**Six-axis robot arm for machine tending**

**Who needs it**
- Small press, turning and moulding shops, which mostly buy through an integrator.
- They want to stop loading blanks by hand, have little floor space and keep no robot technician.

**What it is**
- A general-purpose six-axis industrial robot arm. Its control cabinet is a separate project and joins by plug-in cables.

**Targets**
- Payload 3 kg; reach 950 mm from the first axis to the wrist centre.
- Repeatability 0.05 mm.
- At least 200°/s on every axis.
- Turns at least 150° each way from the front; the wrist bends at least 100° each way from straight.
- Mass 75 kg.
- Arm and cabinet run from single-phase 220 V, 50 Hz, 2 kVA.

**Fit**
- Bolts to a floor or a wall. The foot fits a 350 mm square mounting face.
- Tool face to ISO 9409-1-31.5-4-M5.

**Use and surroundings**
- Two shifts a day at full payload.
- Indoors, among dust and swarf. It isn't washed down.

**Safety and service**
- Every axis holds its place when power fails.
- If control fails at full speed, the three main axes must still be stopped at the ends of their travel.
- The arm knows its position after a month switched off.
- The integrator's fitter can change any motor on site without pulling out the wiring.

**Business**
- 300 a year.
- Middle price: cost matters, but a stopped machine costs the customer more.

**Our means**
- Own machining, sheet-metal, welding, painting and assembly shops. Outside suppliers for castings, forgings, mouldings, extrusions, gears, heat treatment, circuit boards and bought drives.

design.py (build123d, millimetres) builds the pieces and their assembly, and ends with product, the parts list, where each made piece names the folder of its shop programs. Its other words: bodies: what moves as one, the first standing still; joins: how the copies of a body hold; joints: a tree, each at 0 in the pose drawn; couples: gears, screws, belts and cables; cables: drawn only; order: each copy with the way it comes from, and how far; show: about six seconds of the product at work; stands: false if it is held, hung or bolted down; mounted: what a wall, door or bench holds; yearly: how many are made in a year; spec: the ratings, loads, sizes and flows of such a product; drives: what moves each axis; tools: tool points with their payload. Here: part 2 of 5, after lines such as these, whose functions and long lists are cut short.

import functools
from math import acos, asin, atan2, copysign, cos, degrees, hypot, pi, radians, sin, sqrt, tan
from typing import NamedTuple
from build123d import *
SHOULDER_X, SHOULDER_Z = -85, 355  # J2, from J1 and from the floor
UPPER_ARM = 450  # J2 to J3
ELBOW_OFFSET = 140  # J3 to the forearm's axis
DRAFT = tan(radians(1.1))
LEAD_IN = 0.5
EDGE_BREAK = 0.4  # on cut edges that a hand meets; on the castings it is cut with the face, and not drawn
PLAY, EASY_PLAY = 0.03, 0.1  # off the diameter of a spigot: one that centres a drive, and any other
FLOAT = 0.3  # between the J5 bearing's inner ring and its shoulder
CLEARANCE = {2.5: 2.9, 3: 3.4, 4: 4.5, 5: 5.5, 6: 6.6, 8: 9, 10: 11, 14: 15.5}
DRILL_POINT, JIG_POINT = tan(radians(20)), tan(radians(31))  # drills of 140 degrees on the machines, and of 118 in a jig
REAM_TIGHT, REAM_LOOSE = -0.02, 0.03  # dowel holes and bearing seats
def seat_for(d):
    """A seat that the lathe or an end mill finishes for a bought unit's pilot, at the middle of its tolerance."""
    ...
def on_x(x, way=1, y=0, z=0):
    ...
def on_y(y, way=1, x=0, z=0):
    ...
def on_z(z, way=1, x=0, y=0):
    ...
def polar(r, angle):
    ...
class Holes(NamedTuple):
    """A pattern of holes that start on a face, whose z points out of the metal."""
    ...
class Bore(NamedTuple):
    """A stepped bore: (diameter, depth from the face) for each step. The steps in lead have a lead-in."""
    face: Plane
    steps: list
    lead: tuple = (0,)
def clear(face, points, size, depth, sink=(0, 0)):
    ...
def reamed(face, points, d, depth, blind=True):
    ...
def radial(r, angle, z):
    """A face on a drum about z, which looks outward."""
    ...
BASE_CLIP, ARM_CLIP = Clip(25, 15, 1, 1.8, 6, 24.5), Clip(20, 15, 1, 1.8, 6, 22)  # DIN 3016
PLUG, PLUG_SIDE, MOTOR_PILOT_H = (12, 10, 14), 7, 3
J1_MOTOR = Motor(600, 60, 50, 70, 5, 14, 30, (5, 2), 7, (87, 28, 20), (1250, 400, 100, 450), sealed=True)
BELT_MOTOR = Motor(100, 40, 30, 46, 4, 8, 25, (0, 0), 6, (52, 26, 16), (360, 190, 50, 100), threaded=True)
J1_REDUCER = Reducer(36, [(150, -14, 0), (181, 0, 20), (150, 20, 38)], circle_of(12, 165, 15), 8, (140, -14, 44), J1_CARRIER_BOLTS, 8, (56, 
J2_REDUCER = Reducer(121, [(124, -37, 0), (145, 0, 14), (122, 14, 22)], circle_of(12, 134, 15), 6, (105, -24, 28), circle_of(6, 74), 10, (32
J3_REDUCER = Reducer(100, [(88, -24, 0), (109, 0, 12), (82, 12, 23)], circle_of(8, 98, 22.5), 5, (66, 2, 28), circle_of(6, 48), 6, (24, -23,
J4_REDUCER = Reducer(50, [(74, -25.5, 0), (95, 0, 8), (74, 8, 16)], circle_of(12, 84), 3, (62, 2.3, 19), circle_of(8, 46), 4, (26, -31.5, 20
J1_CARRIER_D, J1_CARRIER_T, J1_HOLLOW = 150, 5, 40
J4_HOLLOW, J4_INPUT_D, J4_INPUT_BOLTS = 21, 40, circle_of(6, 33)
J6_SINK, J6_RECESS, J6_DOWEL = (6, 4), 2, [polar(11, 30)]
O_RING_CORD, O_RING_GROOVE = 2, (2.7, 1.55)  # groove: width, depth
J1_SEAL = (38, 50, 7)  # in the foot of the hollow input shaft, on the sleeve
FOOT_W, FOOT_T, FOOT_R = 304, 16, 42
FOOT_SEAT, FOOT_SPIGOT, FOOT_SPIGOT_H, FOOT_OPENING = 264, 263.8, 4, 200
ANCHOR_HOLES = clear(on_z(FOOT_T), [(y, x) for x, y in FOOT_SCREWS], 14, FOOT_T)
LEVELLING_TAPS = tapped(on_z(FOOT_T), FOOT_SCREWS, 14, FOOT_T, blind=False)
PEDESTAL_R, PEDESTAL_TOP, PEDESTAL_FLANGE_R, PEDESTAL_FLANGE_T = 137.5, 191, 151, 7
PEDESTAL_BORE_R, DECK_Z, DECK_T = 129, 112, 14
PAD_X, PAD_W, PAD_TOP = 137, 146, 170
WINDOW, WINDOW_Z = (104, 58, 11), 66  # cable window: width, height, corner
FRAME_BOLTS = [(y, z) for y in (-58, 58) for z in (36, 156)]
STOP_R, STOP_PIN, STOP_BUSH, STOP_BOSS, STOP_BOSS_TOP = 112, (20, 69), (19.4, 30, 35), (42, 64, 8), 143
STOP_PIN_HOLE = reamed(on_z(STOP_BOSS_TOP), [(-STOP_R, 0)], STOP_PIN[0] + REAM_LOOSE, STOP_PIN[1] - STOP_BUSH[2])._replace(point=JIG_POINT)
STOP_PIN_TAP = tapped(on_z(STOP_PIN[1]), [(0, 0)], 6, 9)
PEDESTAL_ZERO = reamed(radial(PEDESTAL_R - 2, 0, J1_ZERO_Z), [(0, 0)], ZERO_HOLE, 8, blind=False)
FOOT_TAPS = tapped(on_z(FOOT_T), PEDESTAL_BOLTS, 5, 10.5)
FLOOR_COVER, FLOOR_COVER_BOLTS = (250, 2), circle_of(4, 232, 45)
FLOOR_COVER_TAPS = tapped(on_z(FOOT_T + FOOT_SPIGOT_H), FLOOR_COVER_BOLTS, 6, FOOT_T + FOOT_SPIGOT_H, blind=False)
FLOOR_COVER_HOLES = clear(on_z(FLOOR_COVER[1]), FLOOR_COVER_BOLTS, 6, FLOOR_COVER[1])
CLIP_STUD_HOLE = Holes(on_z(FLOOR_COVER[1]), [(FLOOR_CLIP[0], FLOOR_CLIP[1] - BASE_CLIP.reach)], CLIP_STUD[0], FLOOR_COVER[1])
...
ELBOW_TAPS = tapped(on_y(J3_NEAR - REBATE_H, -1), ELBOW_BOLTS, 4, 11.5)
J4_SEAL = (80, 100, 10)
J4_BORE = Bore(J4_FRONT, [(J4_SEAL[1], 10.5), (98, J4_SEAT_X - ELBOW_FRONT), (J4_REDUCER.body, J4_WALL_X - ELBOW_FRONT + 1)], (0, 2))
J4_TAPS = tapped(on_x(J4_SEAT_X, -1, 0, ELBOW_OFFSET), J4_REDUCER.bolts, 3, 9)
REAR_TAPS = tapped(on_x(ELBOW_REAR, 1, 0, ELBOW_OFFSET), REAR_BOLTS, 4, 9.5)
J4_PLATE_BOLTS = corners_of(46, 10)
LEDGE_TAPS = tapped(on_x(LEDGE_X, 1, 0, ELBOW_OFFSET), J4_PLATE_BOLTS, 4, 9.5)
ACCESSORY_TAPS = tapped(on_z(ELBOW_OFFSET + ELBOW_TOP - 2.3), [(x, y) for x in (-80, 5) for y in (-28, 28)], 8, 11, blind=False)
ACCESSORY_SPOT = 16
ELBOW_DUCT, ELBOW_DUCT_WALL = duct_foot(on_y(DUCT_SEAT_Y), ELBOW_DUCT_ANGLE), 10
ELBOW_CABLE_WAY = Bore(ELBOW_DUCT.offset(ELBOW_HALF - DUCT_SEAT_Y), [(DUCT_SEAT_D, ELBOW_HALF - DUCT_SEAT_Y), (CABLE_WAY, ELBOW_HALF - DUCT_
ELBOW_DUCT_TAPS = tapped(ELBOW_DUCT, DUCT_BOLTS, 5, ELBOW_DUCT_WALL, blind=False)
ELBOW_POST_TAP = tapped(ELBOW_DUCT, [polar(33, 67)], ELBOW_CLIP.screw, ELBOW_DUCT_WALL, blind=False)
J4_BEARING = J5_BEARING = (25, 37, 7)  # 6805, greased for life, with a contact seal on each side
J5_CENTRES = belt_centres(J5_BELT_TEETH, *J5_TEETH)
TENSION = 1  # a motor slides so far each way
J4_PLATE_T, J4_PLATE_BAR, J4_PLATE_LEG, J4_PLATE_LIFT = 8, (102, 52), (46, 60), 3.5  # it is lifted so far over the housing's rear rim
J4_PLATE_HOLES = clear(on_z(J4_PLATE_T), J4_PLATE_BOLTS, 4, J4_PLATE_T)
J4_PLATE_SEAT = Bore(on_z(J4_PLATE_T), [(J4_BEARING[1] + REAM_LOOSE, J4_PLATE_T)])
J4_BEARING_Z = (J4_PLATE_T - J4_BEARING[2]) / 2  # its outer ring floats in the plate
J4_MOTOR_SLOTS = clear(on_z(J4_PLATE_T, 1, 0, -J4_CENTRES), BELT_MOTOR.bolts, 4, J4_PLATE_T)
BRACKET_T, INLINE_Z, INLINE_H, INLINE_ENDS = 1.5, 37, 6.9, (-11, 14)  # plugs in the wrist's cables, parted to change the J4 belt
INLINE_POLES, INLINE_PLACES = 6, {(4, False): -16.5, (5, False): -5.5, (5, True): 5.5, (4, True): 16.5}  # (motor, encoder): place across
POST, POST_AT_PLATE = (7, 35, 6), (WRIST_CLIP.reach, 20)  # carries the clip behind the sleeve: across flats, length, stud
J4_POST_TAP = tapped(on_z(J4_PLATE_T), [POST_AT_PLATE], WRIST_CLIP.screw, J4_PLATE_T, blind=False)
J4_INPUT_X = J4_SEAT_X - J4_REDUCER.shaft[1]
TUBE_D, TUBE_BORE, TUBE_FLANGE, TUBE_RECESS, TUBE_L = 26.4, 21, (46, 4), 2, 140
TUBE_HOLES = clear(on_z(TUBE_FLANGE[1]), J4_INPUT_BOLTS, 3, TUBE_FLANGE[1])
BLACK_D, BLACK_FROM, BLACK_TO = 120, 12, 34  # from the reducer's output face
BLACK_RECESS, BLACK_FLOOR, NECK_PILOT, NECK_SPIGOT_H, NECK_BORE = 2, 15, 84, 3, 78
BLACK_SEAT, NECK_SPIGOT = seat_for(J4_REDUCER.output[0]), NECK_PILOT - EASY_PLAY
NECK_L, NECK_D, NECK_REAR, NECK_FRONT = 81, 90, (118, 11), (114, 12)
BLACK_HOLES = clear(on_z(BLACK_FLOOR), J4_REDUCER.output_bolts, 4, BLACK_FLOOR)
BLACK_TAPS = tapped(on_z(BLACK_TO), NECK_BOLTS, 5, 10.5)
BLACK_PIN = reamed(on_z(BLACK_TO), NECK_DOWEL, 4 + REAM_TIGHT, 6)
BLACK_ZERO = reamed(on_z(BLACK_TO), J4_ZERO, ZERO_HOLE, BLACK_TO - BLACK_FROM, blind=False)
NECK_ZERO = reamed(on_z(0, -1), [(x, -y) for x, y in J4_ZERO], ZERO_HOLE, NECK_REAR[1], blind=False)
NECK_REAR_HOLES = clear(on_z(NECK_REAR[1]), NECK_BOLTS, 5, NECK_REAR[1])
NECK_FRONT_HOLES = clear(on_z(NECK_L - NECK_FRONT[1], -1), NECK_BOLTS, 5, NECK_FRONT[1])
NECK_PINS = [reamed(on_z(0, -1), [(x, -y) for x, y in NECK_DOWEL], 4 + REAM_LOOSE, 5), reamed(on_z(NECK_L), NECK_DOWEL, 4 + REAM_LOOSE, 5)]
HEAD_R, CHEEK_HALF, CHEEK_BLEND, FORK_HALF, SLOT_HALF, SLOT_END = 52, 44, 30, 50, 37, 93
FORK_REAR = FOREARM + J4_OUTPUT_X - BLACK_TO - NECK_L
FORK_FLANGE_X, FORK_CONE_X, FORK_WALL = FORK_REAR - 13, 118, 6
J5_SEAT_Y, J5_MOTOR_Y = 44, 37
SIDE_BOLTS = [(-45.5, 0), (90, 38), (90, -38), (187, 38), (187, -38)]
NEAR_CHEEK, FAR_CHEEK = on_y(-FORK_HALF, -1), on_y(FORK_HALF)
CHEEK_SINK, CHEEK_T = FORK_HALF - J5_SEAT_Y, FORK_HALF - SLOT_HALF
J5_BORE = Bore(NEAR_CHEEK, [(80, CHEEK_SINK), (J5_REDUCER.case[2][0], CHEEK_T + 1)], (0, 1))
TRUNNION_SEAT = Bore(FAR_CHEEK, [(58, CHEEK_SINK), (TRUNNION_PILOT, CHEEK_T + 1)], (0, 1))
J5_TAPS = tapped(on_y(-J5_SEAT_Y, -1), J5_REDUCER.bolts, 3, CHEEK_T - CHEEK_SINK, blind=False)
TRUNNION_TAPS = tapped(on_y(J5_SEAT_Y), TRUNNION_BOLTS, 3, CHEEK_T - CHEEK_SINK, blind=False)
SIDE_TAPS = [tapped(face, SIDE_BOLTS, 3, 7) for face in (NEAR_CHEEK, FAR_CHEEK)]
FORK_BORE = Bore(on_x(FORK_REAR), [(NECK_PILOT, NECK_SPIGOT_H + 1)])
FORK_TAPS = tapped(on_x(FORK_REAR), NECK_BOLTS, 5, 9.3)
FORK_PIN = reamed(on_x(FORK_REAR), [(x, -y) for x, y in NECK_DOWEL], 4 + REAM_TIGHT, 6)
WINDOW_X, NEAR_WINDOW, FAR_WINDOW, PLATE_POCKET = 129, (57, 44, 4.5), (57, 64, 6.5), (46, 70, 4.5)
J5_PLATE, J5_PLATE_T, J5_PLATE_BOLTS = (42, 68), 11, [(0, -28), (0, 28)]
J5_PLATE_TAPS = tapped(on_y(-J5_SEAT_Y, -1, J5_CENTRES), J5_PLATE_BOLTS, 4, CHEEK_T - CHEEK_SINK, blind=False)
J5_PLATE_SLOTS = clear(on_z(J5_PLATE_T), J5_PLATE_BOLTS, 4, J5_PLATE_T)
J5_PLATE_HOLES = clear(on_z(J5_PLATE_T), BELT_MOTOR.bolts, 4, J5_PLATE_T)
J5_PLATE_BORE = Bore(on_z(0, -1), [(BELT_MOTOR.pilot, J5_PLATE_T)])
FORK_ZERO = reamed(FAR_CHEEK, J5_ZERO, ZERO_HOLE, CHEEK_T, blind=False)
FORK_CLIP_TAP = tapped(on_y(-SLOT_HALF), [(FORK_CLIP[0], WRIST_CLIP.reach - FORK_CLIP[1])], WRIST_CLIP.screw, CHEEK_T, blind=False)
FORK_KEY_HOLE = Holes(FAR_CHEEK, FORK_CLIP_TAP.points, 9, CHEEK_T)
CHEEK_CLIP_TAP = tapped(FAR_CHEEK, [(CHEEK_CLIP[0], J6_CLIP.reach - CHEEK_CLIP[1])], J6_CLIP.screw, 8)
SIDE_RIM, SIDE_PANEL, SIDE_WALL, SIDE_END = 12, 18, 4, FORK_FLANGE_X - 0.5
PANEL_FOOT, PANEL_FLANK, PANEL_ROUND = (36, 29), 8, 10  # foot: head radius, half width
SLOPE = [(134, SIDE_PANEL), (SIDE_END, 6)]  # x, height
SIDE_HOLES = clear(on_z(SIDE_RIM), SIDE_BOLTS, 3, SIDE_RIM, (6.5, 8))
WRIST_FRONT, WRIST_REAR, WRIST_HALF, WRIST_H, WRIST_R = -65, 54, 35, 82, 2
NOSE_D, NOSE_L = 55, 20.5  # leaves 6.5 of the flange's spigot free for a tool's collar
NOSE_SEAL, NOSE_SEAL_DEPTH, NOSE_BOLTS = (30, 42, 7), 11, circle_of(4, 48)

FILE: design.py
TOOL_DOWEL = reamed(on_z(0, -1), [(x, -y) for x, y in J6_DOWEL], 4 + REAM_TIGHT, 6)._replace(point=JIG_POINT)
J6_ZERO, J6_ZERO_D = (45, 13.8), 3 + REAM_LOOSE  # angle, and height on the nose
NOSE_ZERO = reamed(radial(NOSE_D / 2, *J6_ZERO), [(0, 0)], J6_ZERO_D, (NOSE_D - NOSE_SEAL[0]) / 2, blind=False)
TOOL_ZERO = reamed(radial(NOSE_SEAL[0] / 2, J6_ZERO[0], J6_ZERO[1] - 1), [(0, 0)], J6_ZERO_D, 3)._replace(point=JIG_POINT)


# ================================================================ features
def outline(points):
    """A face through the corners (x, y); a third number rounds that corner."""
    with BuildSketch() as sketch:
        Polygon(*[p[:2] for p in points], align=None)
        for x, y, radius in (p for p in points if len(p) == 3):
            fillet(sketch.vertices().sort_by_distance((x, y, 0))[0], radius)
    face = sketch.sketch.face()
    return face if face.normal_at().Z > 0 else -face


def oblong(width, height, corner, x=0, y=0):
    with BuildSketch() as sketch:
        with Locations((x, y)):
            RectangleRounded(width, height, corner)
    return sketch.sketch.face()


def slot(d, travel, x=0, y=0, angle=0):
    with BuildSketch() as sketch:
        with Locations((x, y)):
            SlotCenterToCenter(2 * travel, d, rotation=angle)
    return sketch.sketch.face()


def inset(face, amount):
    return Face(face.outer_wire().offset_2d(-amount, Kind.INTERSECTION)) if amount else face


def spin(section, at=Plane.XY, mode=Mode.ADD):
    """Revolves the half section (radius, height) about the plane's normal."""
    revolve(at.location * Plane.XZ.location * outline(section), Axis(at.origin, at.z_dir), mode=mode)


def disc(d, low, high, at=Plane.XY, mode=Mode.ADD):
    spin([(0, low), (d / 2, low), (d / 2, high), (0, high)], at, mode)


def prism(face, at, amount, mode=Mode.ADD):
    """Extrudes the face along the plane's normal."""
    extrude(at.location * face, abs(amount), at.z_dir * (1 if amount > 0 else -1), mode=mode)


def side_view(y, face):
    """The face, drawn in x and z, at that y."""
    return on_y(y, -1).location * face


def drill(*patterns):
    for holes in patterns:
        r, core, (sink, sunk) = holes.d / 2, holes.drill / 2, holes.sink
        section = [(0, 0)] + ([(sink / 2, 0), (sink / 2, -sunk), (r, -sunk)] if sunk else [(r, 0)])
        if holes.blind:
            step = [(r, -holes.depth), (core, -holes.depth)] if holes.kind == "tapped" else []
            section += step + [(core, -holes.drilled), (0, -holes.drilled - core * holes.point)]
        else:
            section += [(r, -holes.depth), (0, -holes.depth)]
        tool = Solid.revolve(Plane.XZ.location * outline(section), 360, Axis.Z)
        add([holes.face.location * Pos(x, y) * tool for x, y in holes.points], mode=Mode.SUBTRACT)


def bore(*bores):
    for hole in bores:
        section, top = [(0, 0)], 0
        for k, (d, depth) in enumerate(hole.steps):
            section += [(d / 2 + LEAD_IN, -top), (d / 2, -top - LEAD_IN)] if k in hole.lead else [(d / 2, -top)]
            section.append((d / 2, -depth))
            top = depth
        spin(section + [(0, -top)], hole.face, Mode.SUBTRACT)


def turned(outside, inside):
    """Revolves a ring from the (radius, z) corners of its outside and of its bore, each listed upward."""
    spin(outside + inside[::-1])


def edge(r, z, across, along, size=LEAD_IN):
    """A chamfered corner as two points, in rising z. across: -1 on an outside, 1 in a bore; along: 1 on a lower end, -1 on an upper."""
    return [(r + across * size, z), (r, z + along * size)][::along]


def low_edge(d, z, size=LEAD_IN):
    return edge(d / 2, z, -1, 1, size)


def high_edge(d, z, size=LEAD_IN):
    return edge(d / 2, z, -1, -1, size)


def low_mouth(d, z, size=LEAD_IN):
    return edge(d / 2, z, 1, 1, size)


def high_mouth(d, z, size=LEAD_IN):
    return edge(d / 2, z, 1, -1, size)


# ================================================================ base
def make_foot_plate():
    with BuildPart() as plate:
        with BuildSketch():
            RectangleRounded(FOOT_W, FOOT_W, FOOT_R)
        extrude(amount=FOOT_T)
        chamfer(plate.edges().group_by(Axis.Z)[-1], EDGE_BREAK)
        spin([(0, FOOT_T), (FOOT_SPIGOT / 2, FOOT_T), *high_edge(FOOT_SPIGOT, FOOT_T + FOOT_SPIGOT_H), (0, FOOT_T + FOOT_SPIGOT_H)])
        Hole(FOOT_OPENING / 2)
        drill(ANCHOR_HOLES, LEVELLING_TAPS, FLOOR_COVER_TAPS, FOOT_TAPS, FOOT_PIN)
    return plate.part


def make_floor_cover():
    with BuildPart() as cover:
        disc(FLOOR_COVER[0], 0, FLOOR_COVER[1])
        drill(FLOOR_COVER_HOLES, CLIP_STUD_HOLE)
    return cover.part


def pad_outline(low=FOOT_T):
    foot, head = PAD_W / 2 + DRAFT * (PAD_TOP - low), PAD_W / 2
    return outline([(-foot, low), (foot, low), (head, PAD_TOP, 3), (-head, PAD_TOP, 3)])


def pedestal_skin(stock=0):
    """The casting's outside. Here and in all castings, stock is what the machines take off."""
    low, flange, top = FOOT_T - stock, FOOT_T + PEDESTAL_FLANGE_T, PEDESTAL_TOP + stock
    pad_face = Plane((PAD_X + stock, 0, PAD_TOP), z_dir=(1, 0, DRAFT if stock else 0))
    with BuildPart() as skin:
        spin([(0, low), (PEDESTAL_FLANGE_R + DRAFT * stock, low), (PEDESTAL_FLANGE_R - DRAFT * PEDESTAL_FLANGE_T, flange, 1), (PEDESTAL_R, flange, 3),
              (PEDESTAL_R - DRAFT * (top - flange), top), (0, top)])
        prism(pad_outline(low), on_x(PAD_X + 10), -70)
        split(bisect_by=pad_face, keep=Keep.BOTTOM)
    return skin.part


def pedestal_room(stock=0):
    """Two chambers with the reducer's deck between them."""
    under, web, r = DECK_Z - DECK_T, DECK_Z - DECK_RISE, PEDESTAL_BORE_R
    throat, ring = J1_REDUCER.body / 2 - 3, DECK_FACE_D / 2
    with BuildPart() as room:
        spin([(0, FOOT_T - 5), (r + 1, FOOT_T - 5), (r - 1, under, 6), (throat, under), (throat, DECK_Z + stock), (ring, DECK_Z + stock),
              (ring + 1, web), (r - 1.5, web, 6), (r, PEDESTAL_TOP + 5), (0, PEDESTAL_TOP + 5)])
        prism(oblong(*STOP_BOSS, -STOP_R - 3), on_z(web), STOP_BOSS_TOP - web, Mode.SUBTRACT)
    return room.part


def make_pedestal():
    with BuildPart() as pedestal:
        add(pedestal_skin())
        add(pedestal_room(), mode=Mode.SUBTRACT)
        bore(PEDESTAL_SEAT, DECK_BORE)
        prism(oblong(*WINDOW, 0, WINDOW_Z), on_x(PAD_X + 1), -28, Mode.SUBTRACT)
        disc(EARTH_SPOT, 0, 3, EARTH_TAP.face, Mode.SUBTRACT)
        drill(PEDESTAL_HOLES, PEDESTAL_PIN, DECK_TAPS, PAD_TAPS, STOP_PIN_HOLE, PEDESTAL_ZERO, EARTH_TAP, VENT)
    return pedestal.part


STOP_PIN_SECTION = [*low_edge(STOP_PIN[0], 0, 1), *high_edge(*STOP_PIN, 1)]


def make_stop_pin():
    with BuildPart() as pin:
        spin([(0, 0), *STOP_PIN_SECTION, (0, STOP_PIN[1])])
        drill(STOP_PIN_TAP)
    return pin.part


def make_j1_index():
    with BuildPart() as index:
        with BuildSketch():
            RectangleRounded(*INDEX[:2], 1.5)
        extrude(amount=INDEX[2])
        drill(INDEX_TAPS, INDEX_ZERO)
    return index.part


# The gasket, frame, box and board lie with x across the robot, y up from the floor and z toward the rear, but the box's z toward the front.
def make_box_gasket():
    with BuildPart() as gasket:
        with BuildSketch():
            with Locations((0, BOX_Z - 0.5)):
                RectangleRounded(PAD_W, BOX_H - 1, 3)
            with Locations((0, WINDOW_Z)):
                RectangleRounded(*WINDOW, mode=Mode.SUBTRACT)
            with Locations(*FRAME_BOLTS):
                Circle(FRAME_WASHER[1] / 2 + 0.5, mode=Mode.SUBTRACT)
        extrude(amount=GASKET_T)
    return gasket.part


def channel(width, leg, t):
    """The section of a sheet with both edges folded up."""
    w = width / 2
    return outline([(-w, leg), (-w, 0, BEND_R + t), (w, 0, BEND_R + t), (w, leg), (w - t, leg), (w - t, t, BEND_R), (t - w, t, BEND_R), (t - w, leg)])


FRAME_HOLES = clear(on_z(FRAME_T), FRAME_BOLTS, 5, FRAME_T)
FRAME_STUDS = Holes(on_z(FRAME_T, 1, 0, BOARD_Z), BOARD_BOLTS, STANDOFF[0], FRAME_T)
FRAME_EARTH = Holes(on_z(FRAME_T), [(-59, WINDOW_Z)], EARTH_STUD[0], FRAME_T)
FRAME_NUT_HOLES = [Holes(on_x(way * FRAME_W / 2, way), [(z, way * (x - BOX_FRONT)) for x, z in BOX_BOLTS], CLINCH[5][0], FRAME_T) for way in (-1, 1)]


def make_box_frame():
    with BuildPart() as frame:
        prism(channel(FRAME_W, FRAME_LEG, FRAME_T), on_y(BOX_Z + FRAME_H / 2, -1), FRAME_H)
        prism(oblong(*WINDOW, 0, WINDOW_Z), Plane.XY, FRAME_T, Mode.SUBTRACT)
        drill(FRAME_HOLES, FRAME_STUDS, FRAME_EARTH, *FRAME_NUT_HOLES)
    return frame.part


# The box's back lies on z = 0 and its walls stand up toward the pedestal.
BOX_DEPTH = BOX_BACK - BOX_FRONT
BOX_HOLES = [clear(on_x(way * PAD_W / 2, way), [(z, way * (BOX_BACK - x)) for x, z in BOX_BOLTS], 5, BOX_T) for way in (-1, 1)]
SOCKET_HOLES = [clear(on_z(0, -1, -socket.y, WINDOW_Z), socket.bolts, socket.screw, BOX_T) for socket in SOCKETS]
BOX_EARTH = Holes(on_z(BOX_T), [(58, WINDOW_Z)], EARTH_STUD[0], BOX_T)


def make_connector_box():
    fold = BEND_R + BOX_T
    with BuildPart() as box:
        prism(channel(PAD_W, BOX_DEPTH, BOX_T), on_y(BOX_Z + BOX_H / 2 - fold, -1), BOX_H - 2 * fold)
        prism(channel(BOX_H, BOX_DEPTH, BOX_T), on_x(fold - PAD_W / 2, 1, BOX_Z), PAD_W - 2 * fold)
        for way in (-1, 1):  # the side walls reach over the corners
            with BuildSketch(on_x(way * (PAD_W / 2 - BOX_T), way, BOX_Z, (BOX_DEPTH + fold + CORNER_RELIEF) / 2)):
                Rectangle(BOX_H, BOX_DEPTH - fold - CORNER_RELIEF)
            extrude(amount=BOX_T)
            with BuildSketch(on_y(BOX_Z + way * (BOX_H / 2 - BOX_T), way, 0, (BOX_DEPTH + fold + CORNER_RELIEF) / 2)):
                Rectangle(BOX_END_W, BOX_DEPTH - fold - CORNER_RELIEF)
            extrude(amount=BOX_T)
        for socket in SOCKETS:
            with Locations((-socket.y, WINDOW_Z, BOX_T)):
                Hole(socket.hole / 2, BOX_T)
        drill(*SOCKET_HOLES, BOX_EARTH, *BOX_HOLES)
    return box.part


def make_battery_board():
    with BuildPart() as board:
        with BuildSketch():
            Rectangle(*BOARD[:2])
            with Locations(*BOARD_BOLTS):
                Circle(1.6, mode=Mode.SUBTRACT)
        extrude(amount=BOARD[2])
        drill(HOLDER_PEGS)
    return board.part


# ================================================================ J1 ring and gears
def j1_ring_blank(stock=0):
    under, rim, top = CARRIER_Z - RING_PILOT - stock, RING_TOP - RING_T, RING_TOP + stock
    r = (RING_D - EASY_PLAY) / 2 + stock
    with BuildPart() as blank:
        spin([(0, under), (RING_HUB_R, under), (RING_HUB_R + 1, rim, 6), (r, rim), (r + stock / 6, top), (0, top)])
        lug = oblong(*STOP_LUG)
        loft([Pos(0, 0, STOP_LUG_Z) * lug, Pos(0, 0, rim + 1) * inset(lug, -0.5)])
    return blank.part


def make_j1_ring():
    with BuildPart() as ring:
        add(j1_ring_blank())
        chamfer(ring.edges().group_by(Axis.Z)[-1], LEAD_IN)
        bore(RING_SEAT, RING_SLEEVE_SEAT, RING_MOTOR_SEAT)
        prism(RING_NOTCH_AT * oblong(*RING_NOTCH), on_z(RING_TOP), -RING_T, Mode.SUBTRACT)
        drill(RING_HOLES, RING_CARRIER_PINS, RING_MOTOR_TAPS, RING_TAPS, RING_PIN, *RING_GREASE_TAPS, *RING_PLUG_TAPS)
    return ring.part


def gear_outline(teeth):
    """Involute teeth of 20 degrees, the first on +x; each flank is one arc."""
    pitch = MODULE * teeth / 2
    base, tip, root = pitch * cos(radians(20)), pitch + MODULE, pitch - 1.25 * MODULE

    def half_tooth(r):
        roll = acos(min(base / r, 1))
        return degrees((pi * MODULE / 2 - BACKLASH) / (2 * pitch) + tan(radians(20)) - radians(20) - tan(roll) + roll)

    start = max(base, root)
    radii = (start, (start + tip) / 2, tip)
    with BuildSketch() as gear:
        with BuildLine():
            for k in range(teeth):
                middle, following = 360 * k / teeth, 360 * (k + 1) / teeth
                rising = [polar(r, middle - half_tooth(r)) for r in radii]
                falling = [polar(r, middle + half_tooth(r)) for r in radii[::-1]]
                floor = [polar(root, middle + half_tooth(start)), polar(root, following - half_tooth(start))] if root < base else []
                ThreePointArc(*rising)
                Line(rising[-1], falling[0])
                ThreePointArc(*falling)
                Polyline(falling[-1], *floor, polar(start, following - half_tooth(start)))
        make_face()
    return gear.sketch.face()


WHEEL_BORE = [*low_mouth(J1_REDUCER.shaft[0], -WHEEL_RECESS), (J1_REDUCER.shaft[0] / 2, 0), (J1_HOLLOW / 2, 0), (J1_HOLLOW / 2, WHEEL_T - WHEEL_RECESS)]
PINION_BORE = [*low_mouth(J1_MOTOR.shaft + 0.02, 0, 0.3), *high_mouth(J1_MOTOR.shaft + 0.02, PINION_L)]
KEY_SLOT = slot(J1_MOTOR.key[0], PINION_L - PINION_FACE - J1_MOTOR.key[0] / 2, PINION_L)  # open at the hub's end


def make_j1_wheel():
    with BuildPart() as wheel:
        prism(gear_outline(WHEEL_TEETH), on_z(-WHEEL_RECESS), WHEEL_T)
        spin([(0, -WHEEL_RECESS), *WHEEL_BORE, (0, WHEEL_T - WHEEL_RECESS)], mode=Mode.SUBTRACT)
        drill(WHEEL_HOLES)
    return wheel.part


def make_j1_pinion():
    with BuildPart() as pinion:
        prism(gear_outline(PINION_TEETH), Plane.XY, PINION_FACE)
        disc(PINION_HUB, PINION_FACE, PINION_L)
        spin([(0, 0), *PINION_BORE, (0, PINION_L)], mode=Mode.SUBTRACT)
        prism(KEY_SLOT, radial(PINION_HUB / 2, 0, 0), -PINION_HUB / 2, Mode.SUBTRACT)
    return pinion.part


def sleeve(d, wall, length):
    with BuildPart() as tube:
        with BuildSketch():
            Circle(d / 2)
            Circle(d / 2 - wall, mode=Mode.SUBTRACT)
        extrude(amount=length)
    return tube.part


J1_SLEEVE_SECTION = ([*low_edge(J1_SEAL[0], -J1_SLEEVE_L, 1), (J1_SEAL[0] / 2, J1_SLEEVE_LAND - J1_SLEEVE_L), (J1_SLEEVE_D / 2, J1_SLEEVE_LAND + 3 - J1_SLEEVE_L),
                      (J1_SLEEVE_D / 2, -J1_SLEEVE_SEAT[1] - 1), (J1_SLEEVE_SEAT[0] / 2, -J1_SLEEVE_SEAT[1]),
                      (J1_SLEEVE_SEAT[0] / 2, -J1_SLEEVE_HEAD[1]), (J1_SLEEVE_HEAD[0] / 2, -J1_SLEEVE_HEAD[1]), (J1_SLEEVE_HEAD[0] / 2, -0.2)],
                     [*low_mouth(J1_SLEEVE_BORE, -J1_SLEEVE_L), *high_mouth(J1_SLEEVE_BORE, -0.2, 1.5)])


def make_j1_sleeve():
    with BuildPart() as tube:
        turned(*J1_SLEEVE_SECTION)
    return tube.part


J4_SLEEVE_BORE = [*low_mouth(J4_SLEEVE[0] - 2 * J4_SLEEVE[1], 0), *high_mouth(J4_SLEEVE[0] - 2 * J4_SLEEVE[1], J4_SLEEVE[2])]


def make_j4_sleeve():
    d, _, length = J4_SLEEVE
    with BuildPart() as tube:
        turned([(d / 2, 0), (d / 2, length)], J4_SLEEVE_BORE)
    return tube.part


# ================================================================ turret
J2_AXIS = on_y(0, 1, SHOULDER_X, SHOULDER_Z)
CROWN_PLANE = Plane(Pos(*CROWN_AT) * Rot(0, CROWN_TILT, 0))


def drum(wall, bottom):
    """The upright drum under its sloping crown."""
    with BuildPart() as body:
        disc(2 * (DRUM_R - wall), bottom, SHOULDER_Z + 2 * BARREL_R)
        spin([(r, z - wall * (1 if r < 100 else 1.35), *rest) for r, z, *rest in CROWN] + [(CROWN[-1][0], -400), (0, -400)], CROWN_PLANE, Mode.INTERSECT)
        fillet([e for e in body.edges().filter_by(GeomType.BSPLINE) if hypot((e @ 0.4).X, (e @ 0.4).Y) > DRUM_R - wall - 0.01], CROWN_ROUND)
    return body.part


def flatten_far_side(y, z, foot=6):
    """Takes off what stands beyond y and above z, where the upper arm swings."""
    prism(outline([(y, z, foot), (170, z), (170, 500), (y, 500)]), on_x(-200), 400, Mode.SUBTRACT)


def turret_boss(wall):
    def plan(z, r):
        return on_z(z).location * slot(2 * r, 20, BOSS_X - 20)

    r, low = BOSS_R - wall, TURRET_FLANGE_TOP - 1 + wall
    with BuildPart() as boss:
        loft([plan(low, r + 0.5), plan(BOSS_SHOULDER - wall / 3, r), plan(BOSS_TOP - 5 - wall, r - 8), plan(BOSS_TOP - wall, r - 16)], ruled=True)
    return boss.part


def mark(angle, reach, width, corner=2):
    """A zero mark's lug, in x and z about its joint."""
    return Rot(0, 0, angle) * oblong(20, width, corner, reach - 10)


def horn_outline(stop, heel=1):
    """In x and z, with stock on the seat; heel: how much of the heel it has."""
    lips = sorted((p.X, p.Z) for p in (stop.seat.from_local_coords((0, way * stop.half, HORN_STOCK)) for way in (-1, 1)))
    back = [(x + heel * (a - x), z + heel * (b - z)) for (x, z), (a, b) in zip(lips, stop.heel)]
    return outline([(*p, 2) for p in lips + back[::-1]])


def horn(stop):
    root = inset(horn_outline(stop), -1.2 * DRAFT * (stop.top - stop.root))
    loft([side_view(stop.root, root), side_view(stop.top, horn_outline(stop, stop.taper))], ruled=True)

def filleted_horn(stop, radius, y, wall):
    """A horn that stands out of a wall. Its fillet ends over the wall's outline, which is drawn in x and z at that y."""
    with BuildPart() as body:
        prism(inset(horn_outline(stop), -1.5 * radius), on_y(stop.root, -1), -HORN_SUNK)
        horn(stop)
        fillet(body.edges(Select.NEW), radius)
        loft([side_view(y, wall), side_view(stop.top, inset(wall, DRAFT * (stop.top - y)))], ruled=True, mode=Mode.INTERSECT)
    return body.part


def buffer_seat(stop):
    """Milled into the horn from the far side, with the buffer's thread in its middle."""
    with Locations(stop.seat.location * Pos(3, 0, 3)):
        Box(stop.buffer.d + 8, 2 * stop.half + 8, 6, mode=Mode.SUBTRACT)
    drill(stop.taps)


@functools.cache
def turret_skin():
    with BuildPart() as skin:
        add(drum(0, TURRET_UNDER))
        spin([(0, BARREL_NEAR), (BARREL_NEAR_R, BARREL_NEAR), (BARREL_R, 0, 600), (BARREL_NEAR_R, -BARREL_NEAR), (0, -BARREL_NEAR)], J2_AXIS)
        fillet(skin.edges(Select.NEW), BARREL_BLEND)
        spin([(0, TURRET_UNDER), (TURRET_FLANGE_R, TURRET_UNDER), (TURRET_FLANGE_R, TURRET_FLANGE_TOP, 3.5), (DRUM_R, TURRET_FLANGE_TOP, 9),
              (DRUM_R, TURRET_FLANGE_TOP + 12), (0, TURRET_FLANGE_TOP + 12)])
        flatten_far_side(DRUM_BACK, TURRET_FLANGE_TOP, DRUM_BACK_FOOT)
        spin([(0, DRUM_BACK), (JOINT_R + 0.1, DRUM_BACK), (JOINT_R, JOINT_Y), (0, JOINT_Y)], J2_AXIS)
        add(turret_boss(0))
        fillet(skin.edges(Select.NEW), BOSS_BLEND)
        lug = Pos(SHOULDER_X, SHOULDER_Z) * mark(*J2_MARK)
        loft([side_view(0, lug), side_view(TURRET_ZERO.face.origin.Y, inset(lug, 1))])
        spin([(0, DRUM_BACK - DUCT_SEAT_Y - 1), (DUCT_SEAT_D / 2 + 0.3, DRUM_BACK - DUCT_SEAT_Y - 1), (DUCT_SEAT_D / 2, 0), (0, 0)], TURRET_DUCT)
        front, rear = J2_STOPS
        horn(front)
        flat = 2 * sqrt(DRUM_R ** 2 - DRUM_BACK ** 2) - 1
        add(filleted_horn(rear, J2_FILLET, rear.root, oblong(flat, flat, J2_FILLET, 0, rear.seat.origin.Z)))
    return skin.part


@functools.cache
def turret_room():
    """Holds the J1 motor upright and the J2 motor across."""
    r, near = BARREL_R - TURRET_WALL, BARREL_NEAR - REBATE_H
    with BuildPart() as room:
        add(drum(TURRET_WALL, TURRET_UNDER - 5))
        flatten_far_side(DRUM_BACK - DRUM_BACK_WALL, 0)
        add(turret_boss(TURRET_WALL))
        throat = J2_REDUCER.body / 2 - 3
        spin([(0, near - 5), (65, near - 5), (65, near + 14), (r - 4, near + 30), (r - 0.6, 0), (r - 1.2, 24, 8), (throat, 34), (throat, JOINT_Y + 5), (0, JOINT_Y + 5)], J2_AXIS)
        disc(TURRET_CLIP_BOSS, BASE_CLIP.centre - DRUM_BACK, 0, TURRET_CLIP_SEAT, Mode.SUBTRACT)
    return room.part


def spigot(d, height):
    return [(0, -height), ((d - EASY_PLAY) / 2, -height), *high_edge(d - EASY_PLAY, 0), (0, 0)]


def make_turret():
    with BuildPart() as turret:
        add(turret_skin())
        spin(spigot(REBATE_D, REBATE_H), J2_NEAR)
        add(turret_room(), mode=Mode.SUBTRACT)
        bore(TURRET_SEAT, J2_BORE, TURRET_CABLE_WAY)
        drill(TURRET_HOLES, TURRET_PIN, TURRET_GREASE_HOLES, INDEX_HOLES, J2_TAPS, SHOULDER_TAPS, TURRET_DUCT_TAPS, TURRET_CLIP_HOLE, TURRET_ZERO)
        for stop in J2_STOPS:
            buffer_seat(stop)
    return turret.part


def round_cover_skin(sizes, stock=0):
    r, height, flat, bevel = sizes
    with BuildPart() as skin:
        spin([(0, -stock), (r + 2 * DRAFT * stock, -stock), (r - 2 * DRAFT * (height - bevel), height - bevel, 3), (flat, height, 2), (0, height)])
    return skin.part


def round_cover_room(sizes, holes, stock=0):
    """The hollow, with a boss behind each screw's notch."""
    r, height, flat, bevel = sizes
    mouth, ceiling, boss = r - COVER_WALL - 2, height - COVER_WALL, holes.sink[0] / 2 + 3.5
    with BuildPart() as room:
        spin([(0, -stock), (mouth, -stock), (mouth - 1, height - bevel - 1, 4), (flat - 2, ceiling, 4), (0, ceiling)])
        for x, y in holes.points:
            spin([(0, -stock), (boss, -stock), (boss + 1, ceiling - 2, 4), (boss + 5, ceiling + 1), (0, ceiling + 1)], on_z(0, 1, x, y), Mode.SUBTRACT)
    return room.part


def notches(holes):
    """Each screw's notch runs out through the bevel."""
    return [slot(holes.sink[0], 8, x * (1 + 8 / hypot(x, y)), y * (1 + 8 / hypot(x, y)), 90 * (abs(y) > 1)) for x, y in holes.points]


def round_cover(sizes, holes, rebate):
    with BuildPart() as cover:
        add(round_cover_skin(sizes))
        add(round_cover_room(sizes, holes), mode=Mode.SUBTRACT)
        bore(Bore(on_z(0, -1), [(rebate, COVER_REBATE)]))
        for notch in notches(holes):
            prism(notch, holes.face, -holes.sink[1], Mode.SUBTRACT)
        drill(holes._replace(sink=(0, 0)))
    return cover.part


def make_shoulder_cover():
    return round_cover(SHOULDER_COVER, SHOULDER_COVER_HOLES, REBATE_D)


def make_elbow_cover():
    return round_cover(ELBOW_COVER, ELBOW_COVER_HOLES, J3_REBATE_D)


def adapter_section(plate):
    top, pilot, (shaft, seat, seal) = ADAPTER_T + ADAPTER_SPIGOT_H, seat_for(plate.motor.pilot), plate.seal
    outside = [*low_edge(plate.d, 0), (plate.d / 2, ADAPTER_T), ((plate.spigot - PLAY) / 2, ADAPTER_T), *high_edge(plate.spigot - PLAY, top)]
    return outside, [*low_mouth(pilot, 0), (pilot / 2, MOTOR_PILOT_H + 1), (shaft / 2 + 2, MOTOR_PILOT_H + 1), (shaft / 2 + 2, top - seal),
                     (seat / 2, top - seal), *high_mouth(seat, top)]


def o_ring_groove(d, z):
    """Round a pilot of that diameter."""
    width, depth = O_RING_GROOVE
    spin([(d / 2 - depth, z - width / 2), (d, z - width / 2), (d, z + width / 2), (d / 2 - depth, z + width / 2)], mode=Mode.SUBTRACT)


def motor_adapter(plate):
    with BuildPart() as adapter:
        turned(*adapter_section(plate))
        o_ring_groove(plate.spigot, ADAPTER_O_RING_Z)
        drill(plate.holes, plate.taps)
    return adapter.part


def make_j2_adapter():
    return motor_adapter(J2_ADAPTER)


def make_j3_adapter():
    return motor_adapter(J3_ADAPTER)


# ================================================================ upper arm, about J2, upright
def shank(margin):
    with BuildSketch() as sketch:
        with BuildLine():
            rear = ThreePointArc(*[(half - margin, z) for half, z in WAIST])
            front = ThreePointArc(*[(margin - half, z) for half, z in WAIST])
            Line(rear @ 0, front @ 0)
            Line(rear @ 1, front @ 1)
        make_face()
    face = sketch.sketch.face()
    return face if face.normal_at().Z > 0 else -face


def bevelled_shank(wall):
    near, far = ARM_NEAR + wall, ARM_FAR - wall
    wide, narrow = (bevel - 0.6 * wall for bevel in ARM_BEVELS)
    levels = [(near, wide), (near + wide, DRAFT * (ARM_PARTING - near - wide)), (ARM_PARTING, 0), (far - narrow, DRAFT * (far - narrow - ARM_PARTING)), (far, narrow)]
    return Solid.make_loft([side_view(y, shank(wall + margin)).outer_wire() for y, margin in levels], ruled=True)


@functools.cache
def arm_skin():
    lean = DRAFT * (ARM_PARTING - ARM_NEAR)
    with BuildPart() as skin:
        add(bevelled_shank(0))
        for r, z in ((LOWER_HUB_R, 0), (UPPER_HUB_R, UPPER_ARM)):
            spin([(0, ARM_NEAR), (r - lean, ARM_NEAR), (r, ARM_PARTING), (r - lean, ARM_FAR), (0, ARM_FAR)], on_y(0, 1, 0, z))
        for z, sizes, _ in ARM_MARKS:
            lug = Pos(0, z) * mark(*sizes)
            loft([side_view(ARM_PARTING, lug), side_view(ARM_NEAR + 1, inset(lug, lean))])
    return skin.part


@functools.cache
def arm_room(stock=0):
    """A box section, open to the far side at both hubs."""
    floor = HUB_FLOOR + stock
    with BuildPart() as room:
        add(bevelled_shank(ARM_WALL))
        for r, z in ((LOWER_HUB_R, 0), (UPPER_HUB_R, UPPER_ARM)):
            hub, mouth = on_y(0, 1, 0, z), HUB_OPENING / 2 - 2.5
            spin([(0, ARM_NEAR), (r - 2, ARM_NEAR), (r - 3, HUB_FLOOR, 8), (0, HUB_FLOOR)], hub, Mode.SUBTRACT)
            disc(HUB_OPENING + 30, HUB_CEILING, ARM_FAR, hub, Mode.SUBTRACT)
            spin([(0, HUB_FLOOR), (r - ARM_WALL, HUB_FLOOR, 1), (r - ARM_WALL, HUB_CEILING, 1), (mouth, HUB_CEILING), (mouth, ARM_FAR + 5), (0, ARM_FAR + 5)], hub)
            if stock:
                disc(HUB_OPENING - 2, HUB_FLOOR - 1, floor, hub, Mode.SUBTRACT)
        for side in (-1, 1):  # behind the faces that meet the buffers
            face = shank_side(side, ARM_NEAR, J2_STRIKE)
            prism(oblong(*ANVIL), Plane(face.origin, face.z_dir, face.x_dir), ARM_FAR - ARM_NEAR, Mode.SUBTRACT)
        for x, y in ARM_POST_TAPS.points + ARM_EARTH.points:
            disc(ARM_BOSS[0], -ARM_BOSS[1], 0, on_y(ARM_FAR, 1, x, -y), Mode.SUBTRACT)
    return room.part


def make_upper_arm():
    with BuildPart() as arm:
        add(arm_skin())
        add(arm_room(), mode=Mode.SUBTRACT)
        bore(*ARM_SEATS, *ARM_OPENINGS)
        for z in (0, UPPER_ARM):
            disc(HUB_BOSS[0], HUB_FLOOR, HUB_FLOOR + HUB_BOSS[1], on_y(0, 1, 0, z))
            spin([(0, 0), (HUB_RECESS[0] / 2, 0), (HUB_RECESS[0] / 2 - 0.3, HUB_RECESS[1]), (0, HUB_RECESS[1])], on_y(OUTPUT_Y, 1, 0, z), Mode.SUBTRACT)
        drill(ARM_FIXTURE, J2_OUTPUT_HOLES, J3_OUTPUT_HOLES, *ARM_TAPS, *ARM_PINS, *ARM_ZEROS, ARM_GREASE_HOLES, ARM_POST_TAPS, ARM_EARTH)
    return arm.part


CAP_SECTION = ([*low_edge(HUB_OPENING - EASY_PLAY, -CAP_SPIGOT_H), ((HUB_OPENING - EASY_PLAY) / 2, 0), (CAP_D / 2, 0), *high_edge(CAP_D, CAP_T, 1)],
               [*low_mouth(CAP_RECESS, -CAP_SPIGOT_H), (CAP_RECESS / 2, 0), (0, 0), (0, CAP_T)])


def make_hub_cap():
    with BuildPart() as cap:
        turned(*CAP_SECTION)
        drill(CAP_HOLES)
    return cap.part


def duct_pipe(d):
    with BuildPart() as pipe:
        with BuildLine(Plane.XZ) as path:
            FilletPolyline((0, 0), (0, DUCT_TOP), (-DUCT_BEND - DUCT_NOSE, DUCT_TOP), radius=DUCT_BEND)
        with BuildSketch():
            Circle(d / 2)
        sweep(path=path.line)
    return pipe.part


def duct_skin():
    """Its foot lies on z = 0, and its mouth looks along -x, at the joint's axis."""
    d, rim = DUCT_FOOT
    with BuildPart() as skin:
        add(duct_pipe(DUCT_D))
        spin([(0, 0), (d / 2, 0), (d / 2, rim - 1), (DUCT_D / 2, 2 * rim, 6), (DUCT_D / 2, 3 * rim), (0, 3 * rim)])
    return skin.part


def make_cable_duct():
    with BuildPart() as duct:
        add(duct_skin())
        add(duct_pipe(DUCT_BORE), mode=Mode.SUBTRACT)
        bore(DUCT_RECESS, DUCT_MOUTH)
        drill(DUCT_HOLES)
    return duct.part


# ================================================================ elbow, about J3, forearm level
def elbow_section(wall=0):
    """Across the box, about the forearm's axis. The roof falls and the floor rises from the parting."""
    half, top, bottom, bevel = ELBOW_HALF - wall, ELBOW_TOP - wall, ELBOW_BOTTOM + wall, ELBOW_BEVEL - 0.6 * wall
    right = [(half, bottom + DRAFT * half, 4), (half, top - 1 - bevel, 3), (half - bevel, top - DRAFT * (half - bevel), 3)]
    return outline([(0, bottom), *right, (0, top), *[(-y, z, r) for y, z, r in right[::-1]]])


def elbow_web(wall):
    web, near, far = outline(WEB), wall - ELBOW_HALF, JOINT_Y - wall
    levels = [(near, WEB_BEVEL - 0.6 * wall), (near + WEB_BEVEL - 0.6 * wall, 1), (0, 0), (far - WEB_EDGE, 1), (far, 1 + WEB_EDGE)]
    return Solid.make_loft([side_view(y, inset(web, wall + margin)).outer_wire() for y, margin in levels], ruled=True)


@functools.cache
def elbow_skin():
    front = on_x(ELBOW_FRONT, 1, 0, ELBOW_OFFSET)
    with BuildPart() as skin:
        prism(elbow_section(), front, ELBOW_REAR - ELBOW_FRONT)
        for way, (r, angle) in ELBOW_FACETS.items():
            wedge = outline([(way * r, 0), (way * (r + 30), 0), (way * (r + 30), 30 / tan(radians(angle)))])
            revolve(front.location * Plane.XZ.location * wedge, Axis(front.origin, front.z_dir), 180, mode=Mode.SUBTRACT)
        add(elbow_web(0))
        spin([(0, J3_NEAR), (J3_NEAR_R, J3_NEAR), (J3_BARREL_R, 0), (J3_BARREL_R - 1, JOINT_Y), (0, JOINT_Y)], on_y(0))
        lug = mark(J3_MARK[0], J3_MARK[1] + 1, ELBOW_MARK_W, 6)
        loft([side_view(ELBOW_MARK_NEAR, inset(lug, 1)), side_view(0, lug), side_view(ELBOW_ZERO.face.origin.Y, inset(lug, 1))], ruled=True)
        for stop in J3_STOPS:
            add(filleted_horn(stop, J3_FILLET, JOINT_Y - WEB_EDGE, inset(outline(WEB), 1)))
    return skin.part


@functools.cache
def elbow_room(stock=0):
    """The J3 motor lies in the barrel and the J4 drive in the box."""
    axis, near, r = on_x(0, 1, 0, ELBOW_OFFSET), J3_NEAR - REBATE_H, J3_BARREL_R - ELBOW_WALL
    throat, seat, neck = J3_REDUCER.body / 2 - 2.5, J4_SEAL[1] / 2 - 3.5, J4_REDUCER.body / 2 - 2.5
    with BuildPart() as room:
        prism(elbow_section(ELBOW_WALL), axis.offset(J4_WALL_X), ELBOW_REAR + 5 - J4_WALL_X)
        add(elbow_web(ELBOW_WALL))
        spin([(0, ELBOW_FRONT - 5), (seat, ELBOW_FRONT - 5), (seat, J4_SEAT_X - 2.5), (neck, J4_SEAT_X - 2.5), (neck, J4_WALL_X), (0, J4_WALL_X)], axis)
        disc(2 * r - 4, 33, JOINT_Y, on_y(0), Mode.SUBTRACT)
        spin([(0, near - 5), (49, near - 5), (49, near + 15), (r - 2, near + 26), (r - 0.5, 0), (r - 1, 22), (throat, 33), (throat, JOINT_Y + 5), (0, JOINT_Y + 5)], on_y(0))
        for y, z in REAR_BOLTS:  # bosses in the rear corners
            prism(oblong(24, 24, 6, y + copysign(6, y), z + copysign(6, z)), axis.offset(ELBOW_REAR + 5), -23, Mode.SUBTRACT)
        for way in (-1, 1):  # ledges for the motor plate
            prism(oblong(30, 2 * LEDGE[2], 4, way * (LEDGE[1] + 15)), axis.offset(LEDGE_X + stock), -LEDGE[0] - stock, Mode.SUBTRACT)
        for seat_of_screw in ACCESSORY_TAPS.seats:
            disc(ACCESSORY_SPOT + 2, -ACCESSORY_TAPS.depth, 0, Plane(seat_of_screw), Mode.SUBTRACT)
        disc(DUCT_SEAT_D + 2, -ELBOW_DUCT_WALL, 0, ELBOW_DUCT, Mode.SUBTRACT)
    return room.part


def make_elbow_housing():
    with BuildPart() as elbow:
        add(elbow_skin())
        spin(spigot(J3_REBATE_D, REBATE_H), ELBOW_TAPS.face)
        add(elbow_room(), mode=Mode.SUBTRACT)
        bore(J3_BORE, J4_BORE, ELBOW_CABLE_WAY)
        for seat in ACCESSORY_TAPS.seats:
            disc(ACCESSORY_SPOT, 0, 3, Plane(seat), Mode.SUBTRACT)
        drill(J3_TAPS, ELBOW_TAPS, J4_TAPS, REAR_TAPS, LEDGE_TAPS, ACCESSORY_TAPS, ELBOW_DUCT_TAPS, ELBOW_POST_TAP, ELBOW_ZERO, ELBOW_ROLL_ZERO)
        for stop in J3_STOPS:
            buffer_seat(stop)
    return elbow.part


def rear_pot(levels):
    """The box's section, drawn in by a margin at each height."""
    bottom, top = ELBOW_BOTTOM + 0.6, ELBOW_TOP - 0.4
    right = [(ELBOW_HALF, bottom), (ELBOW_HALF, ELBOW_TOP - 1 - ELBOW_BEVEL), (ELBOW_HALF - ELBOW_BEVEL, top)]
    section = outline(right + [(-y, z) for y, z in right[::-1]])
    return Solid.make_loft([(Pos(0, 0, z) * inset(section, margin)).outer_wire() for z, margin in levels], ruled=True)


def rear_cover_skin(stock=0):
    with BuildPart() as skin:
        add(rear_pot([(-stock, 0), (REAR_SKIRT, 0.4), (REAR_SKIRT + REAR_BEVEL, REAR_BEVEL)]))
        spin([(0, REAR_DOME[0][1]), *REAR_DOME])
    return skin.part


def rear_cover_room(stock=0):
    """Holds the J4 belt and the bend of the wrist's cables."""
    top = REAR_SKIRT + REAR_BEVEL
    with BuildPart() as room:
        add(rear_pot([(-stock, COVER_WALL + 1), (REAR_SKIRT - 1.5, COVER_WALL + 1.6), (top - COVER_WALL, COVER_WALL + REAR_BEVEL - 1.5)]))
        spin([(0, REAR_DOME_INSIDE[0][1]), *REAR_DOME_INSIDE])
        for y, z in REAR_BOLTS:
            boss = oblong(26, 26, 7, y + copysign(5, y), z + copysign(5, z))
            loft([Pos(0, 0, -stock) * inset(boss, 0.8), Pos(0, 0, top) * boss], mode=Mode.SUBTRACT)
    return room.part


def make_rear_cover():
    with BuildPart() as cover:
        add(rear_cover_skin())
        add(rear_cover_room(), mode=Mode.SUBTRACT)
        drill(REAR_COVER_HOLES)
    return cover.part


TUBE_SHOULDER, TUBE_SEAT, TUBE_END = LEDGE_X + J4_BEARING_Z - J4_INPUT_X, J4_BEARING[0] + 0.012, J4_BEARING[0] - 0.02  # the bearing is pressed on a ground m5 seat, the pulley slides
TUBE_SECTION = ([(TUBE_FLANGE[0] / 2, -TUBE_RECESS), *high_edge(TUBE_FLANGE[0], TUBE_FLANGE[1]), (TUBE_D / 2, TUBE_FLANGE[1]), (TUBE_D / 2, TUBE_SHOULDER),
                 (TUBE_SEAT / 2, TUBE_SHOULDER), (TUBE_SEAT / 2, TUBE_SHOULDER + J4_BEARING[2]), (TUBE_END / 2, TUBE_SHOULDER + J4_BEARING[2] + 1),
                 *high_edge(TUBE_END, TUBE_L, 0.4)],
                [*low_mouth(J4_INPUT_D, -TUBE_RECESS), (J4_INPUT_D / 2, 0), (TUBE_BORE / 2, 0), (TUBE_BORE / 2, TUBE_L)])


def make_j4_drive_tube():
    with BuildPart() as tube:
        turned(*TUBE_SECTION)
        drill(TUBE_HOLES)
    return tube.part


def j4_plate_outline():
    (bar, bar_h), (leg, drop) = J4_PLATE_BAR, J4_PLATE_LEG
    right = [(leg / 2, -drop, 3), (leg / 2, -bar_h / 2, 7), (bar / 2, -bar_h / 2, 4), (bar / 2, bar_h / 2, 4)]
    return right + [(-x, y, r) for x, y, r in right[::-1]]


def make_j4_motor_plate():
    with BuildPart() as plate:
        prism(outline(j4_plate_outline()), Plane.XY, J4_PLATE_T)
        bore(J4_PLATE_SEAT)
        drill(J4_PLATE_HOLES, J4_POST_TAP)
        prism(slot(BELT_MOTOR.pilot + 0.1, TENSION, angle=90), J4_MOTOR_SLOTS.face, -J4_PLATE_T, Mode.SUBTRACT)
        for x, y in J4_MOTOR_SLOTS.points:
            prism(slot(J4_MOTOR_SLOTS.d, TENSION, x, y, 90), J4_MOTOR_SLOTS.face, -J4_PLATE_T, Mode.SUBTRACT)
    return plate.part


INLINE_CUTOUT = (INLINE_H + 0.3, 1.5 * INLINE_POLES + 5)


def make_plug_bracket():
    """Lies on the J4 motor plate, under its two upper screws."""
    right = [(16, 16, 10), (16, 3, 2), (51, 3, 2), (51, 27, 3), (28, INLINE_Z + 11, 3)]
    with BuildPart() as bracket:
        with BuildSketch():
            add(outline(right + [(-x, y, r) for x, y, r in right[::-1]]))
            with Locations(*[(x, INLINE_Z) for x in INLINE_PLACES.values()]):
                Rectangle(*INLINE_CUTOUT, mode=Mode.SUBTRACT)
            with Locations(*J4_PLATE_BOLTS[:2], POST_AT_PLATE):
                Circle(CLEARANCE[4] / 2, mode=Mode.SUBTRACT)
        extrude(amount=BRACKET_T)
    return bracket.part


# ================================================================ forearm
BLACK_SECTION = ([*low_edge(J4_SEAL[0], -BLACK_RECESS, 1.5), (J4_SEAL[0] / 2, BLACK_FROM), *low_edge(BLACK_D, BLACK_FROM), *high_edge(BLACK_D, BLACK_TO)],
                 [*low_mouth(BLACK_SEAT, -BLACK_RECESS), (BLACK_SEAT / 2, 0), (14, 0), (14, 2), ((J4_SLEEVE[0] + GLUE_GAP) / 2, 2),
                  ((J4_SLEEVE[0] + GLUE_GAP) / 2, BLACK_FLOOR), (NECK_PILOT / 2, BLACK_FLOOR), *high_mouth(NECK_PILOT, BLACK_TO)])


def make_black_ring():
    with BuildPart() as ring:
        turned(*BLACK_SECTION)
        drill(BLACK_HOLES, BLACK_TAPS, BLACK_PIN, BLACK_ZERO)
    return ring.part


NECK_SECTION = ([*low_edge(NECK_SPIGOT, -NECK_SPIGOT_H), (NECK_SPIGOT / 2, 0), *low_edge(NECK_REAR[0], 0), *high_edge(*NECK_REAR),
                 (NECK_D / 2, NECK_REAR[1]), (NECK_D / 2, NECK_L - NECK_FRONT[1]), *low_edge(NECK_FRONT[0], NECK_L - NECK_FRONT[1]),
                 *high_edge(NECK_FRONT[0], NECK_L), (NECK_SPIGOT / 2, NECK_L), *high_edge(NECK_SPIGOT, NECK_L + NECK_SPIGOT_H)],
                [*low_mouth(NECK_BORE, -NECK_SPIGOT_H), *high_mouth(NECK_BORE, NECK_L + NECK_SPIGOT_H)])

def make_neck():
    with BuildPart() as neck:
        turned(*NECK_SECTION)
        drill(NECK_REAR_HOLES, NECK_FRONT_HOLES, *NECK_PINS, NECK_ZERO)
    return neck.part


def cheek(r, half, end, blend=CHEEK_BLEND):
    """A round head on the wrist centre, blended into a straight shank."""
    with BuildSketch() as sketch:
        Circle(r)
        with Locations((end / 2, 0)):
            Rectangle(end, 2 * half)
        fillet([v for v in sketch.vertices() if 1 < v.X < r - 1], blend)
    return sketch.sketch.face()


@functools.cache
def fork_skin(stock=0):
    r, half, lean = NECK_FRONT[0] / 2, FORK_HALF + stock, DRAFT * (HEAD_R + 1)
    with BuildPart() as skin:
        prism(cheek(HEAD_R, CHEEK_HALF, FORK_FLANGE_X), on_y(half + 2, -1), 2 * half + 4)
        spin([(0, FORK_CONE_X), (CHEEK_HALF - 1, FORK_CONE_X), (r - 0.5, FORK_FLANGE_X), (0, FORK_FLANGE_X)], on_x(0))
        swell = lean * bool(stock)
        sides = [(half + swell, 0), (half, HEAD_R + 5), (-half, HEAD_R + 5), (-half - swell, 0), (-half, -HEAD_R - 5), (half, -HEAD_R - 5)]
        prism(outline(sides if stock else sides[1:3] + sides[4:]), on_x(-HEAD_R - 1), 300, Mode.INTERSECT)
        disc(2 * r, FORK_FLANGE_X, FORK_REAR, on_x(0))
        gap = [(Pos(0, 0, z) * oblong(200 + 2 * m, 2 * (SLOT_HALF + m), 8 + m, SLOT_END - 100)).outer_wire()
               for z, m in ((-HEAD_R - 1, lean), (0, 0), (HEAD_R + 1, lean))]
        add(Solid.make_loft(gap, ruled=True), mode=Mode.SUBTRACT)
    return skin.part


def fork_room():
    """Holds the J5 motor and the wrist's cables."""
    with BuildPart() as room:
        prism(oblong(2 * SLOT_HALF, 2 * (CHEEK_HALF - FORK_WALL), 5), on_x(SLOT_END + FORK_WALL + 1), FORK_FLANGE_X - SLOT_END - FORK_WALL - 4)
        disc(72, FORK_FLANGE_X - 5, FORK_REAR + 5, on_x(0))
    return room.part


def make_fork():
    with BuildPart() as fork:
        add(fork_skin())
        add(fork_room(), mode=Mode.SUBTRACT)
        bore(J5_BORE, TRUNNION_SEAT, FORK_BORE)
        prism(oblong(*NEAR_WINDOW, WINDOW_X), NEAR_CHEEK, -CHEEK_T - 1, Mode.SUBTRACT)
        prism(oblong(*PLATE_POCKET, J5_CENTRES), NEAR_CHEEK, -CHEEK_SINK, Mode.SUBTRACT)
        prism(oblong(*FAR_WINDOW, WINDOW_X), FAR_CHEEK, -CHEEK_T - 1, Mode.SUBTRACT)
        drill(J5_TAPS, TRUNNION_TAPS, J5_PLATE_TAPS, FORK_TAPS, FORK_PIN, *SIDE_TAPS, FORK_ZERO, FORK_CLIP_TAP, FORK_KEY_HOLE, CHEEK_CLIP_TAP)
    return fork.part


def side_cover_body(wall, bottom):
    """The cover's outside, or with a wall its hollow: a rounded rim, a raised panel and a slope at the rear."""
    (x0, z0), (x1, z1) = SLOPE
    end, rim, lean = SIDE_END - wall, SIDE_RIM - wall, 2 * DRAFT * SIDE_RIM
    with BuildPart() as body:
        extrude(Pos(0, 0, bottom) * cheek(HEAD_R - wall, CHEEK_HALF - wall, end + 9, CHEEK_BLEND + wall), rim - bottom, taper=2)
        fillet([e for e in body.edges().group_by(Axis.Z)[-1] if e.center().X < end], 2 if wall else 5)
        panel = cheek(PANEL_FOOT[0] - wall / 3, PANEL_FOOT[1] - wall / 3, end + 9 + PANEL_FLANK, 20)
        extrude(Pos(0, 0, rim) * panel, SIDE_PANEL - SIDE_RIM, taper=degrees(atan2(PANEL_FLANK, SIDE_PANEL - SIDE_RIM)))
        if not wall:
            fillet([e for e in body.edges().group_by(Axis.Z)[-1] if e.center().X < end], PANEL_ROUND)
            fillet([e for e in body.edges().filter_by_position(Axis.Z, rim, rim) if e.center().X < end and panel.distance_to(e @ 0.5) < rim + 0.01], PANEL_ROUND)
        drop = (z0 - z1) / (x1 - x0)
        slope = [(x0 - 5, z0 - wall + 5 * drop), (end - lean / 2, z1 - wall + drop * (wall + lean / 2), 1.5),
                 (end + lean / 4, bottom - 1), (end + 20, bottom - 1), (end + 20, 30), (x0 - 5, 30)]
        prism(outline(slope), on_y(HEAD_R, -1), 2 * HEAD_R, Mode.SUBTRACT)
    return body.part


def side_cover_room(stock=0):
    with BuildPart() as room:
        add(side_cover_body(SIDE_WALL, -stock))
        for x, y in SIDE_BOLTS:
            spin([(0, -stock), (6.5, -stock), (7.2, SIDE_PANEL), (0, SIDE_PANEL)], on_z(0, 1, x, y), Mode.SUBTRACT)
    return room.part


def make_side_cover():
    with BuildPart() as cover:
        add(side_cover_body(0, 0))
        add(side_cover_room(), mode=Mode.SUBTRACT)
        drill(SIDE_HOLES)
    return cover.part


def make_j5_motor_plate():
    step = J5_SEAT_Y - J5_MOTOR_Y
    with BuildPart() as plate:
        prism(oblong(*J5_PLATE, 4), on_z(step), J5_PLATE_T - step)
        prism(oblong(J5_PLATE[0], J5_PLATE[0], 4), Plane.XY, step)
        bore(J5_PLATE_BORE)
        drill(J5_PLATE_HOLES)
        for x, y in J5_PLATE_SLOTS.points:
            prism(slot(J5_PLATE_SLOTS.d, TENSION, x, y), J5_PLATE_SLOTS.face, -J5_PLATE_T, Mode.SUBTRACT)
    return plate.part


TRUNNION_SHOULDER, TRUNNION_END = WRIST_HALF - J5_SEAT_Y + FLOAT, WRIST_HALF - J5_SEAT_Y - J5_BEARING[2]
